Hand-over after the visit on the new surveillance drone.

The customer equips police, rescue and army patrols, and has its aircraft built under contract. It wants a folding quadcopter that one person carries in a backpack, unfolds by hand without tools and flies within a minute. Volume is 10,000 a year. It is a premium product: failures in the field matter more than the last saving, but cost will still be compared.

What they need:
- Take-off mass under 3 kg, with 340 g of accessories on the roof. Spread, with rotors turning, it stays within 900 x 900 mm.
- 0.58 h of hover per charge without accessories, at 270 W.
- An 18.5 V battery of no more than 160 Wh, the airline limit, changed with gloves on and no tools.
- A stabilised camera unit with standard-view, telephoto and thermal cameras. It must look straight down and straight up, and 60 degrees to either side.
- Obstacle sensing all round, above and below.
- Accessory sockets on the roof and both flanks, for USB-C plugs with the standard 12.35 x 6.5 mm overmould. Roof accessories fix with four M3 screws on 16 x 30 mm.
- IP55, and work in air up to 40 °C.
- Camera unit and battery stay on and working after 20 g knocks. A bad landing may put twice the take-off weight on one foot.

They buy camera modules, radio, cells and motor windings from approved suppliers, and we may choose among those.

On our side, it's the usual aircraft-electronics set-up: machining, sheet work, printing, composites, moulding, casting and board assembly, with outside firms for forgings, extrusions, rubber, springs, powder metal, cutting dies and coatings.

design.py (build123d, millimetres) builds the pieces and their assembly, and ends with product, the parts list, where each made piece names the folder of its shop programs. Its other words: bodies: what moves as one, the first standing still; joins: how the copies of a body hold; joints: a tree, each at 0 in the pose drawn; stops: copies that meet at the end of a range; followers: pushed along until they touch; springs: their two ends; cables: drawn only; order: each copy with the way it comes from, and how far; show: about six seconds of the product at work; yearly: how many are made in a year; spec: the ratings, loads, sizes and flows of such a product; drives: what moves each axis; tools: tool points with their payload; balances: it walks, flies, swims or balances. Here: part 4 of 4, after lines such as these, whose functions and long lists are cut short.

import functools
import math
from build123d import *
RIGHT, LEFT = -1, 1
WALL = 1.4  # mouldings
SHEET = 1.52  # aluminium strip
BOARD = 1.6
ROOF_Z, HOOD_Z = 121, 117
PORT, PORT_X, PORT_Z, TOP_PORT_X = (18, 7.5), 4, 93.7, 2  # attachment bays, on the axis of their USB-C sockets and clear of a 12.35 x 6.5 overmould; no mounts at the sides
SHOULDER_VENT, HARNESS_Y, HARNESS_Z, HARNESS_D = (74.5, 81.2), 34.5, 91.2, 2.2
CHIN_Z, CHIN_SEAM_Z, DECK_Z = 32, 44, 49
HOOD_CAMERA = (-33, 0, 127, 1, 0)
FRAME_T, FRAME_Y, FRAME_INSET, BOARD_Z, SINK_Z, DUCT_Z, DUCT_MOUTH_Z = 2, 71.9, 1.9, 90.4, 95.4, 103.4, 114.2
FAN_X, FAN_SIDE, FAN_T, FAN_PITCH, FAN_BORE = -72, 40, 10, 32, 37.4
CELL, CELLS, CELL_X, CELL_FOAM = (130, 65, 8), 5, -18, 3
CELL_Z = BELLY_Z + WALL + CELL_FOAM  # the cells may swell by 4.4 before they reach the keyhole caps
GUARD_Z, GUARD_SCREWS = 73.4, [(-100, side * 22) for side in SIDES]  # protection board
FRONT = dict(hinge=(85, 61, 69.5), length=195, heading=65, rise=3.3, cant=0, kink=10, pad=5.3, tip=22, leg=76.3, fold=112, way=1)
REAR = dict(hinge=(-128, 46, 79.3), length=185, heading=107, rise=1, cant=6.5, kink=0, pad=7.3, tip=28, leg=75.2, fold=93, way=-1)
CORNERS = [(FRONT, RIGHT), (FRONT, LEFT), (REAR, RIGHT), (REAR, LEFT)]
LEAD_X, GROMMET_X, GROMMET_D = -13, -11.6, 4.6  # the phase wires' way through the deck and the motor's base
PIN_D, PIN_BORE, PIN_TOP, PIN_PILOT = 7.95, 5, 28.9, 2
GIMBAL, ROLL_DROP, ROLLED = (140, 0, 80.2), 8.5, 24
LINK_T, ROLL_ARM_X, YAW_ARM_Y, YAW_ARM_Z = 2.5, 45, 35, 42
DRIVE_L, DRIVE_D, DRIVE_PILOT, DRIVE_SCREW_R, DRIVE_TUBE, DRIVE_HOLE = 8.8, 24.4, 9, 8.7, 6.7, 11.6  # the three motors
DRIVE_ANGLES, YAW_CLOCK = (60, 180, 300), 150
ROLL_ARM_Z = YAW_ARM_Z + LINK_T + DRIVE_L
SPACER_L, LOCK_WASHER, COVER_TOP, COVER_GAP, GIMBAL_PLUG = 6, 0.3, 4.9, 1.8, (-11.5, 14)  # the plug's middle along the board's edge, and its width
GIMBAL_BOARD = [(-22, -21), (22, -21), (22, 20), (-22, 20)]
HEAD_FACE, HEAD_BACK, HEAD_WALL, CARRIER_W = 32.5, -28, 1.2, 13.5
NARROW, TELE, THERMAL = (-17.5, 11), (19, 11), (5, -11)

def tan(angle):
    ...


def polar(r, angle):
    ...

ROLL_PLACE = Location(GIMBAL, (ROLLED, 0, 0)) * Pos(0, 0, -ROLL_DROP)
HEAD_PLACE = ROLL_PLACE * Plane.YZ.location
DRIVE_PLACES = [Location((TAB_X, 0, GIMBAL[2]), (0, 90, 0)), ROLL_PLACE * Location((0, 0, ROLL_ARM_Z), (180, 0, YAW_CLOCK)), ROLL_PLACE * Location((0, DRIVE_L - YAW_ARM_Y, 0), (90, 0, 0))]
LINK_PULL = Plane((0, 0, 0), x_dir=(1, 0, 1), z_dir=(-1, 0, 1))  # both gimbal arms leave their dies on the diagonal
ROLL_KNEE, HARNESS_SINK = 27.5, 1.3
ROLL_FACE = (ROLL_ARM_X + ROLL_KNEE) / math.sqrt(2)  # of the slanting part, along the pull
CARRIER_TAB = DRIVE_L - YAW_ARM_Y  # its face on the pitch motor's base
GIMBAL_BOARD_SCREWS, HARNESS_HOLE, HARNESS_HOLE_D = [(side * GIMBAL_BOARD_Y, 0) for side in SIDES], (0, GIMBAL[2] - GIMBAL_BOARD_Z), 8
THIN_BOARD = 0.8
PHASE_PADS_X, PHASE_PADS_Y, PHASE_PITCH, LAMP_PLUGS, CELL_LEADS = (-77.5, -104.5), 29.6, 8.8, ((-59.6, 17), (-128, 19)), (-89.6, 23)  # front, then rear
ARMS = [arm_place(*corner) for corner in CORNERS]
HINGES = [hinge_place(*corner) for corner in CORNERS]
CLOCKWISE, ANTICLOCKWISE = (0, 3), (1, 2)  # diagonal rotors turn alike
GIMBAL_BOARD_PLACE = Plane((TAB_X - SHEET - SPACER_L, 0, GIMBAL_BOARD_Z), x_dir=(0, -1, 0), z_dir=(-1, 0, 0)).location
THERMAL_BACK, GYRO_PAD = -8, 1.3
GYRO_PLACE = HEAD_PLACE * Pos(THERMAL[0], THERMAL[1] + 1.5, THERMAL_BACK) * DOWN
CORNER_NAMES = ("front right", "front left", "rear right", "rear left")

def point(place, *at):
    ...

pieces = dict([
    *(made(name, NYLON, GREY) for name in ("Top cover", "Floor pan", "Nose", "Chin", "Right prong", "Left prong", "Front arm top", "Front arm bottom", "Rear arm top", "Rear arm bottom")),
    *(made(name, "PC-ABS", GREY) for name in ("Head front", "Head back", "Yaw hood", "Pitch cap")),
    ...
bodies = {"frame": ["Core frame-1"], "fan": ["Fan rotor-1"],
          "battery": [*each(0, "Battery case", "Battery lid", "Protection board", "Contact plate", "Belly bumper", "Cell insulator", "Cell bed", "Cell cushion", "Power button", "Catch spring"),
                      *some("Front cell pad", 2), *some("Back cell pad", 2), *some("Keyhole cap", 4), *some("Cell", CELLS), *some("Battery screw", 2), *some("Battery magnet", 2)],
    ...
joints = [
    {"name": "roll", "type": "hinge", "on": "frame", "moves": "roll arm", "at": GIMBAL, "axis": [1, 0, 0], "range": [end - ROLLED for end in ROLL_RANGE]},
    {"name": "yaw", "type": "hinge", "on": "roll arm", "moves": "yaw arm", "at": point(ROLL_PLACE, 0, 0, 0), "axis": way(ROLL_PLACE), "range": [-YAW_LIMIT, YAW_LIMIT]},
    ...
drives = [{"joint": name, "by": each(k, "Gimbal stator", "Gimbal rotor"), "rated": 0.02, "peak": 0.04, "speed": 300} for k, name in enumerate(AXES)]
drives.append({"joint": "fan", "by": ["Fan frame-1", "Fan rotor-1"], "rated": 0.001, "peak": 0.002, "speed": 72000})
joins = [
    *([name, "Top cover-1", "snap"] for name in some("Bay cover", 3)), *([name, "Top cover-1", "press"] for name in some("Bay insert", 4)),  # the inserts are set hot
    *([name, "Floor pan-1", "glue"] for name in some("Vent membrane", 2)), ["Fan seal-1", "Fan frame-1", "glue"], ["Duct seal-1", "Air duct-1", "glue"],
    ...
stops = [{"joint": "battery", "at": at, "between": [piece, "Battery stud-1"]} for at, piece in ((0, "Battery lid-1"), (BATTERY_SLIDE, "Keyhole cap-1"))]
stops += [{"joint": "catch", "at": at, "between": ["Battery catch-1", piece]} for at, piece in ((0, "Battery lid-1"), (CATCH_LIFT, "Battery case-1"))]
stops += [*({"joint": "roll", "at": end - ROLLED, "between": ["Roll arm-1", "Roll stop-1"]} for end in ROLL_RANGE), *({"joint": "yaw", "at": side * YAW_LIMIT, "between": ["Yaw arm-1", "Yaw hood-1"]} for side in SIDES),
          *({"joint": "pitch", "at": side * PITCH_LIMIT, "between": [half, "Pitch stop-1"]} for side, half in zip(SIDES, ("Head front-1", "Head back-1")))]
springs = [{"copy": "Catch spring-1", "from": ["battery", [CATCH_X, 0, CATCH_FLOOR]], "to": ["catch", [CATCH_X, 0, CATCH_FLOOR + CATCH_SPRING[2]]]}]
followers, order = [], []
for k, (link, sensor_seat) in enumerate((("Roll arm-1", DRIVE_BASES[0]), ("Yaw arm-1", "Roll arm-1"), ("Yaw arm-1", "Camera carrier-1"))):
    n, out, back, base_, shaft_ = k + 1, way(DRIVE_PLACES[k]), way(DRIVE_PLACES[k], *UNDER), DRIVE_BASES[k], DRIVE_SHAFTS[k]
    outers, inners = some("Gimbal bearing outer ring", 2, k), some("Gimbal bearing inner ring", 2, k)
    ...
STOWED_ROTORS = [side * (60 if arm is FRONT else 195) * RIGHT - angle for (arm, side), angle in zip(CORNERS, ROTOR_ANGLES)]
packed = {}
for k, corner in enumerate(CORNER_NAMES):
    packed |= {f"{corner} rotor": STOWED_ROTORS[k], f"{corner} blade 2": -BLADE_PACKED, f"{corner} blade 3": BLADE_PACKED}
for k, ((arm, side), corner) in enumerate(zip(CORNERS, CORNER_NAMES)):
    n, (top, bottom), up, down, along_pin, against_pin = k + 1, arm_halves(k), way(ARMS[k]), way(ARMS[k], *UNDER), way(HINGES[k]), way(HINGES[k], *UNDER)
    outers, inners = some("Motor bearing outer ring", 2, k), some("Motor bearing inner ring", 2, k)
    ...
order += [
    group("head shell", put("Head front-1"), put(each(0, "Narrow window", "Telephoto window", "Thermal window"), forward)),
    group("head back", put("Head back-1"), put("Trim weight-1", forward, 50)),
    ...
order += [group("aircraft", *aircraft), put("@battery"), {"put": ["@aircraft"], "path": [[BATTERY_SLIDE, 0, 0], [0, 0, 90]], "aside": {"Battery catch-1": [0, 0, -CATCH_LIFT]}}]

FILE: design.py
# Supply and wiring
# Pack: five cells in series, 18.5 V (15 to 21), 8.4 Ah; 14.5 A in hover, 52 A for a second. The protection board has the fuse, the cut-off
#   transistors, the cell monitor with its thermistor, and the controller that the power button wakes. It feeds the motor board through the contacts.
# Motor board: four three-phase bridges on the pack, 13 A peak each, each with its own throttle line and three wires to its stator; it senses position
#   from the windings. 12 V, 0.1 A for the four lamps. The main board's watchdog line is the stop: when it drops, all gate drivers sleep. No axis has a brake.
#   Its supply and signal leads run straight across to the main board's plugs, which face them: a lead's first way at one end is its last at the other.
# Main board: the pack's volts behind a 5 A fuse, 4.4 A at most. Each rail has a converter of its own: 3.3 V, 3.6 A for each processor; 12 V, 1.7 A for
#   gimbal and fan; 5 V, 1.5 A for the three bays, 0.5 A each behind a resetting fuse; 5 V, 0.6 A for the radio; 3.3 V, 0.7 A for the six fisheyes;
#   3.3 V, 0.2 A for the flight controller, with a fused branch for receiver and compass. The processors' converters give 8 A, the others 2 A.
#   Each bay's USB lines pass a TVS array at their socket on the board.
# Gimbal board: 12 V in by a 30-way harness; three three-phase bridges, 0.4 A each into 30 ohm; 3.3 V for the roll and yaw angle sensors.
#   No two of its plugs are alike: the roll winding's has three ways, the roll sensor's four.
#   Four cables share the roll shaft: yaw winding, yaw sensor, the head's 20 coaxial video lines, and its 10 wires for power, pitch motor and gyro.
#   Their plugs are 1.7 x 3.2 in section and are threaded end on through shafts and slots.
# Gyro board: 12 V, 0.2 A in; 3.3 V for the three cameras, the gyro and the pitch angle sensor.
# An arm's wires are laid in before its halves are welded. The cameras in the cover are plugged in with the cover held 80 mm up.
# Motor, cell and pitch winding leads are soldered to their pads; the other cables end in keyed plugs that are drawn only on the boards

BEND = 3.1  # in diameters


def run(body, place, *points):
    """Corners of a cable on one body."""
    return [(body, (place * Pos(*at)).position) for at in points]


def fixed(side, *points, body="frame"):
    return [(body, Vector(x, side * y, z)) for x, y, z in points]


def cable(d, cores, colour, *runs):
    """A cable from end to end, rounded at its corners."""
    on, points = zip(*(corner for part in runs for corner in part))
    ways = [(end - start).normalized() for start, end in zip(points, points[1:])]
    through = [(on[0], points[0], ways[0])]
    for body, corner, before, after in zip(on[1:], points[1:], ways, ways[1:]):
        reach = max(BEND * d * tan(before.get_angle(after) / 2), 0.3)
        through += [(body, corner - before * reach, before), (body, corner + after * reach, after)]
    through.append((on[-1], points[-1], ways[-1]))
    return {"d": d, "cores": cores, "finish": f"{colour} rubber", "through": [[body, [round(v, 3) for v in at], [round(v, 6) for v in along]] for body, at, along in through]}


def through_arm(k, out, beside, level):
    """Down the hollow hinge pin, off its middle by out and beside, to a level in the arm."""
    (arm, side), body = CORNERS[k], f"{CORNER_NAMES[k]} arm"
    return [*run("frame", HINGES[k], (out, side * beside, PIN_TOP + 4.2)), *run(body, HINGES[k], (out, side * beside, 0), (out, side * beside, level - arm["pad"]))]


def tower(x, y, side=LEFT):
    """From the main board's level down into the chin."""
    return fixed(side, (x, y, PLUG_Z), (x, y, 44.5))


def cell_z(k):
    return CELL_Z + (k + 0.5) * CELL[2]


PAD_Z, PLUG_Z, CELL_TABS_X = BOARD_Z + BOARD, BOARD_Z + BOARD + 0.9, CELL_X - CELL[0] / 2
cables = []
for k, ((arm, side), corner) in enumerate(zip(CORNERS, CORNER_NAMES)):
    body = f"{corner} arm"
    for wire in (-1, 0, 1):
        x, beside = PHASE_PADS_X[arm is REAR] + wire * PHASE_PITCH, 1.25 * wire
        z = 102 + beside
        phase = [(x, PHASE_PADS_Y, z), (-58, 27.2, z), (40, 27.2, z), (62, 43.5, z), (72, 49.4, z)] if arm is FRONT else [(x, PHASE_PADS_Y, z + 5), (-119, 37 - beside, z + 8)]
        cables.append(cable(1.2, 1, "black", fixed(side, (x, PHASE_PADS_Y, PAD_Z), *phase), through_arm(k, 1.3 - 0.4 * abs(wire), beside, -7),
                            run(body, ARMS[k], *((GROMMET_X - 0.3, side * beside, level) for level in (-7, 5.4)))))
    x, y = LAMP_PLUGS[arm is REAR]
    lamp = [(x, 24, PLUG_Z), (-57, 27.6, 96), (-55, 27.2, 104.6), (40, 27.2, 104.6), (62, 42.6, 104.6), (72, 48.6, 104.6)] if arm is FRONT else [(x, y + 7, PLUG_Z), (x, y + 8, 108)]
    cables.append(cable(1, 2, "red", fixed(side, (x, y, PLUG_Z), *lamp), through_arm(k, -1, -0.8, -10), run(body, ARMS[k], (0, 0, -10), (arm["tip"] - 4.8, 0, -8))))
    down_leg = [through_arm(k, -1, 0.8, -11.5), run(body, ARMS[k], (arm["tip"] - 9, 0, -11.5), (arm["tip"] - 4.2, 0, -37 if arm is REAR else -32))]
    if arm is FRONT:  # antenna
        cables.append(cable(1, 2, "grey", fixed(side, (70, 6.8, CHIN_Z + WALL + 5), (70, 6.8, 44), (63.6, 6.8, 47), (63.6, 6.8, 92), (63.6, 45.6, 93), (72, 49.4, 94), (73.6, 51, 101)), *down_leg))
    elif side == LEFT:  # compass
        cables.append(cable(1, 4, "grey", fixed(side, (-14.8, 31, PLUG_Z), (-11, 31, PLUG_Z), (-11, 36, 101), (-112, 36, 105), (-124, 39, 110)), *down_leg))
for side, x in ((LEFT, 18.2), (RIGHT, 41.2)):
    cables += [cable(1, 12, "black", fixed(side, (x, 31, PLUG_Z), (x + 4, 31, PLUG_Z), (x + 4, 33, 108), (-8, 33, 108), (-8, 28, 113), (52, 30, 112), (56, 39, 108), (56, 39, 97.5), (56, 47.2, 97.5))),  # shoulder fisheye
               cable(1, 12, "black", fixed(side, (57.4, 6, PLUG_Z)), tower(62, 4.6, side), fixed(side, (68, 16, 44.5), (77.2, 26, 44.5))),  # chin fisheye
               cable(1.6, 2, "red" if side == LEFT else "black", fixed(LEFT, *((x, 7 + 1.2 * side, PLUG_Z) for x in (-58, -42))))]  # the main board's supply and return
cables += [
    cable(3, 1, "red", fixed(LEFT, (CELL_TABS_X - 1.4, 4, cell_z(CELLS - 1)), (-92, 4, 52), (*CELL_LEADS, 52), (*CELL_LEADS, GUARD_Z), body="battery")),
    cable(3, 1, "black", fixed(RIGHT, (CELL_TABS_X - 1.4, 7, cell_z(0)), (*CELL_LEADS, cell_z(0.5)), (*CELL_LEADS, GUARD_Z), body="battery")),
    *(cable(0.8, 1, "grey", fixed((-1) ** k, *((CELL_TABS_X - out, 7, cell_z(j)) for out, j in ((0, k), (3, k), (3, k + 1), (0, k + 1))), body="battery")) for k in range(CELLS - 1)),  # the cells' welded tabs, 15 wide
    cable(1.6, 8, "white", fixed(LEFT, (CELL_TABS_X, 0, cell_z(2)), (CELL_LEADS[0], 0, cell_z(2)), (CELL_LEADS[0], 0, GUARD_Z), body="battery")),  # cell taps and thermistor
    cable(1.4, 10, "grey", fixed(RIGHT, *((x, 4, PLUG_Z) for x in (-56.2, -43.8)))),  # four throttles, lamps, watchdog and pack data
    cable(1.2, 4, "black", fixed(RIGHT, (55, 17, PLUG_Z), (62.4, 16, PLUG_Z)), tower(62.4, 0), fixed(LEFT, (70, 0, 43), (70, 0, CHIN_Z + WALL + 5))),  # radio
    cable(1, 12, "black", fixed(LEFT, (-27.3, 31, PLUG_Z), (-23, 31, PLUG_Z), (-23, 32, 107), (-23, 21, 107), (14, 21, 107), (14, 12, 108), (HOOD_CAMERA[0], 15, 113.5), (HOOD_CAMERA[0], 6.8, 113.5))),  # hood fisheye
    cable(1, 12, "black", fixed(LEFT, (-43.8, 19, PLUG_Z), (-54, 23, 94.4), (-97, 22, 94.4), (-112, 12, 100), (-129, 10, 100), (-133, 17, 104.4), (-141, 17, 104.4), (-142, 6.8, 96.5))),  # tail fisheye
    cable(1, 4, "grey", fixed(RIGHT, (-28, 31.6, PLUG_Z), (-28, 33, 101), (-44, 36, 104), (-100, 34, 106), (-108, 22, 106.7), (-108, 14.5, 106.7))),  # satellite receiver
    cable(1.2, 2, "red", fixed(RIGHT, (-18, 31.6, PLUG_Z), (-18, 31, 107), (-40, 23, 108), (FAN_X + FAN_SIDE / 2, 10, 108))),  # fan
    cable(1.2, 4, "black", fixed(RIGHT, (17, 31.6, PLUG_Z), (15, 30, 106), (TOP_PORT_X, 16, 106), (TOP_PORT_X, 5, 106))),  # top bay
    cable(HARNESS_D, 30, "black", fixed(LEFT, (36, 35.2, PLUG_Z), (36, 42.6, PLUG_Z), (53, 42.6, 92), (62, HARNESS_Y, HARNESS_Z), (76, HARNESS_Y, HARNESS_Z), (85, HARNESS_Y, 79)),
          run("frame", GIMBAL_BOARD_PLACE, *((x, GIMBAL_PLUG[0], -1.8) for x in (-HARNESS_Y, GIMBAL_BOARD[0][0] - COVER_GAP - 3)))),  # its loop lets the gimbal float on the dampers
]


def to_yaw_motor(y, socket, off):
    """From a socket of the gimbal board through the roll shaft, up the roll arm's inner face and through its slot."""
    (x, mouth), axis, top = socket, HARNESS_HOLE[1], BOARD + 1.1
    rise = math.copysign(1, mouth - axis)
    return [*run("frame", GIMBAL_BOARD_PLACE, (x, mouth, top), (x, mouth - rise * 1.4, top), (-y, axis, top), (-y, axis, -3)),
            *run("roll arm", ROLL_PLACE, (-ROLL_ARM_X - 4, y, ROLL_DROP), (off - ROLL_ARM_X, y, ROLL_DROP), (off - ROLL_ARM_X, y, ROLL_KNEE + off + 0.85)),
            *run("roll arm", ROLL_PLACE * LINK_PULL.location, (11.4, y, ROLL_FACE + 0.6), (14.4, y, ROLL_FACE + LINK_T + 0.8)), *run("roll arm", ROLL_PLACE, (-20.4, y, 56.7))]


def to_head(y):
    """Down the yaw shaft, along the yaw arm's inner face, through its slot, under the pitch cap and through the pitch shaft."""
    return [*run("roll arm", ROLL_PLACE, (0, y, 57.62), (0, y, 51)),
            *run("yaw arm", ROLL_PLACE, (y, 0, 46), (y, 0, 40.9), (y, -24.2, 41.3), (y, -34.3, 31.2), (y, -34.3, 24.2), (y, -38.45, 21.4), (y, -38.65, 0), (y, -33, 0)), *run("head", HEAD_PLACE, (-26, 0, y))]


def on_gyro_board(*points):
    return run("head", GYRO_PLACE * Pos(0, 0, GYRO_PAD + THIN_BOARD), *points)


YAW_LEAD, PITCH_SENSOR_U = polar(DRIVE_SCREW_R, -YAW_CLOCK), CARRIER_TAB + SHEET + 0.6
cables += [
    cable(0.7, 3, "red", run("frame", GIMBAL_BOARD_PLACE, (9.6, -5, -0.9), (9.6, -8.6, -0.9), (3, -8.6, -1.4)), run("frame", DRIVE_PLACES[0], (DRIVE_SCREW_R, 0, -5.8), (DRIVE_SCREW_R, 0, 2.8))),  # roll winding
    cable(0.7, 3, "grey", run("frame", GIMBAL_BOARD_PLACE, (-9.6, -5, -0.9), (-9.6, -8.6, -0.9), (-4, -8.6, -1.7), (-3, -2.3, -1.7))),  # roll angle sensor
    cable(0.7, 3, "red", to_yaw_motor(-1.62, (3.4, 13.4), 0.7), run("roll arm", ROLL_PLACE, (-12.6, -1.8, 57.4), (*YAW_LEAD, 57.9), (*YAW_LEAD, ROLL_ARM_Z - 2.8))),  # yaw winding
    cable(0.7, 3, "grey", to_yaw_motor(1.62, (-3.4, 13.4), 0.7), run("roll arm", ROLL_PLACE, (-6, 1.62, 56.7))),  # yaw angle sensor
    cable(1.3, 20, "black", to_yaw_motor(0.62, (-8, -8.8), 1.2), to_head(0.62), run("head", HEAD_PLACE, (-17, 0, 0.62)), on_gyro_board((-18, -15.5, 0.8), (-11.4, -15.5, 0.8))),  # video
    cable(1.2, 10, "grey", to_yaw_motor(-0.65, (5, -3.8), 1.2), to_head(-0.65), run("head", HEAD_PLACE, (-18, 0, -0.65)), on_gyro_board((-18, -7, 0.8), (-11.4, -6.4, 0.8))),  # power, pitch motor and gyro
    cable(0.7, 3, "red", on_gyro_board((-3.6, -4.2, 0), (-3.6, -4.2, 4), (-24.6, -8, 4)), run("head", HEAD_PLACE, (-20, 0, DRIVE_SCREW_R), (CARRIER_TAB - 2.8, 0, DRIVE_SCREW_R))),  # pitch winding
    cable(0.7, 3, "grey", on_gyro_board((4.6, -4.2, 0), (4.6, -4.2, 5.4), (-22, -13, 5.4)), run("head", HEAD_PLACE, (-20, 4.6, -2), (PITCH_SENSOR_U, 4.6, -2))),  # pitch angle sensor
    cable(1, 12, "black", on_gyro_board((1, -20.9, 0.8), (1, -25, 0.8)), run("head", HEAD_PLACE, (6, 14, -3), (0, 9, 3), (*NARROW, 5), (*NARROW, CARRIER_W + SHEET))),  # narrow camera
    cable(1, 12, "black", on_gyro_board((11.4, -11.5, 0.8), (16, -11.5, 0.8)), run("head", HEAD_PLACE, (21, 11, -12.5), (21, 11, THERMAL_BACK))),  # telephoto camera
    cable(1, 12, "black", on_gyro_board((11.4, -2.6, 0.8), (14.8, -2.6, 0.8)), run("head", HEAD_PLACE, (19.8, -9, -3), (THERMAL[0] + 10, -9, -3))),  # thermal camera
]

SPINS = [-1 if k in CLOCKWISE else 1 for k in range(4)]


def flying(turns):
    return {f"{corner} rotor": spin * turns * 360 for corner, spin in zip(CORNER_NAMES, SPINS)} | {"fan": turns * 360}


show = [
    {"light": True, "seconds": 0.3},
    {"move": flying(2) | {"roll": -ROLLED, "pitch": 80}, "seconds": 1.2, "steady": True},
    {"move": flying(4) | {"yaw": 50, "pitch": -65}, "seconds": 1.2, "steady": True},
    {"move": flying(6) | {"roll": 20, "yaw": -50, "pitch": 20}, "seconds": 1.2, "steady": True},
    {"move": {name: turned_ + (stowed + 180) % 360 - 180 for (name, turned_), stowed in zip(flying(7).items(), STOWED_ROTORS)} | {"roll": -ROLLED, "yaw": 0, "pitch": 0}, "seconds": 0.9},
    {"move": {name: value for name, value in packed.items() if "blade" in name}, "seconds": 0.7},
    *({"move": {f"{corner} fold": arm["fold"] for corner in names}, "seconds": 0.9} for arm, names in ((FRONT, CORNER_NAMES[:2]), (REAR, CORNER_NAMES[2:]))),
]

product = {
    "name": "Folding reconnaissance quadcopter", "yearly": 10000,
    "pieces": pieces, "bodies": bodies, "joins": joins, "joints": joints, "drives": drives, "stops": stops, "followers": followers, "springs": springs, "order": order, "balances": True,
    "tools": [{"on": "Head front-1", "at": point(HEAD_PLACE, 0, 0, HEAD_FACE), "payload_kg": 0}, {"on": "Top cover-1", "at": [TOP_PORT_X, 0, ROOF_Z], "payload_kg": 0.34}],
    "cables": cables, "show": show,
    # Cover, air duct, gimbal, lenses, bays and contacts are sealed; duct, hinges, legs and floor drain, and the boards are varnished
    "spec": {"grams": 2110, "volts": 18.5, "watts": 270, "ip": 55, "run_hours": 0.58},
}
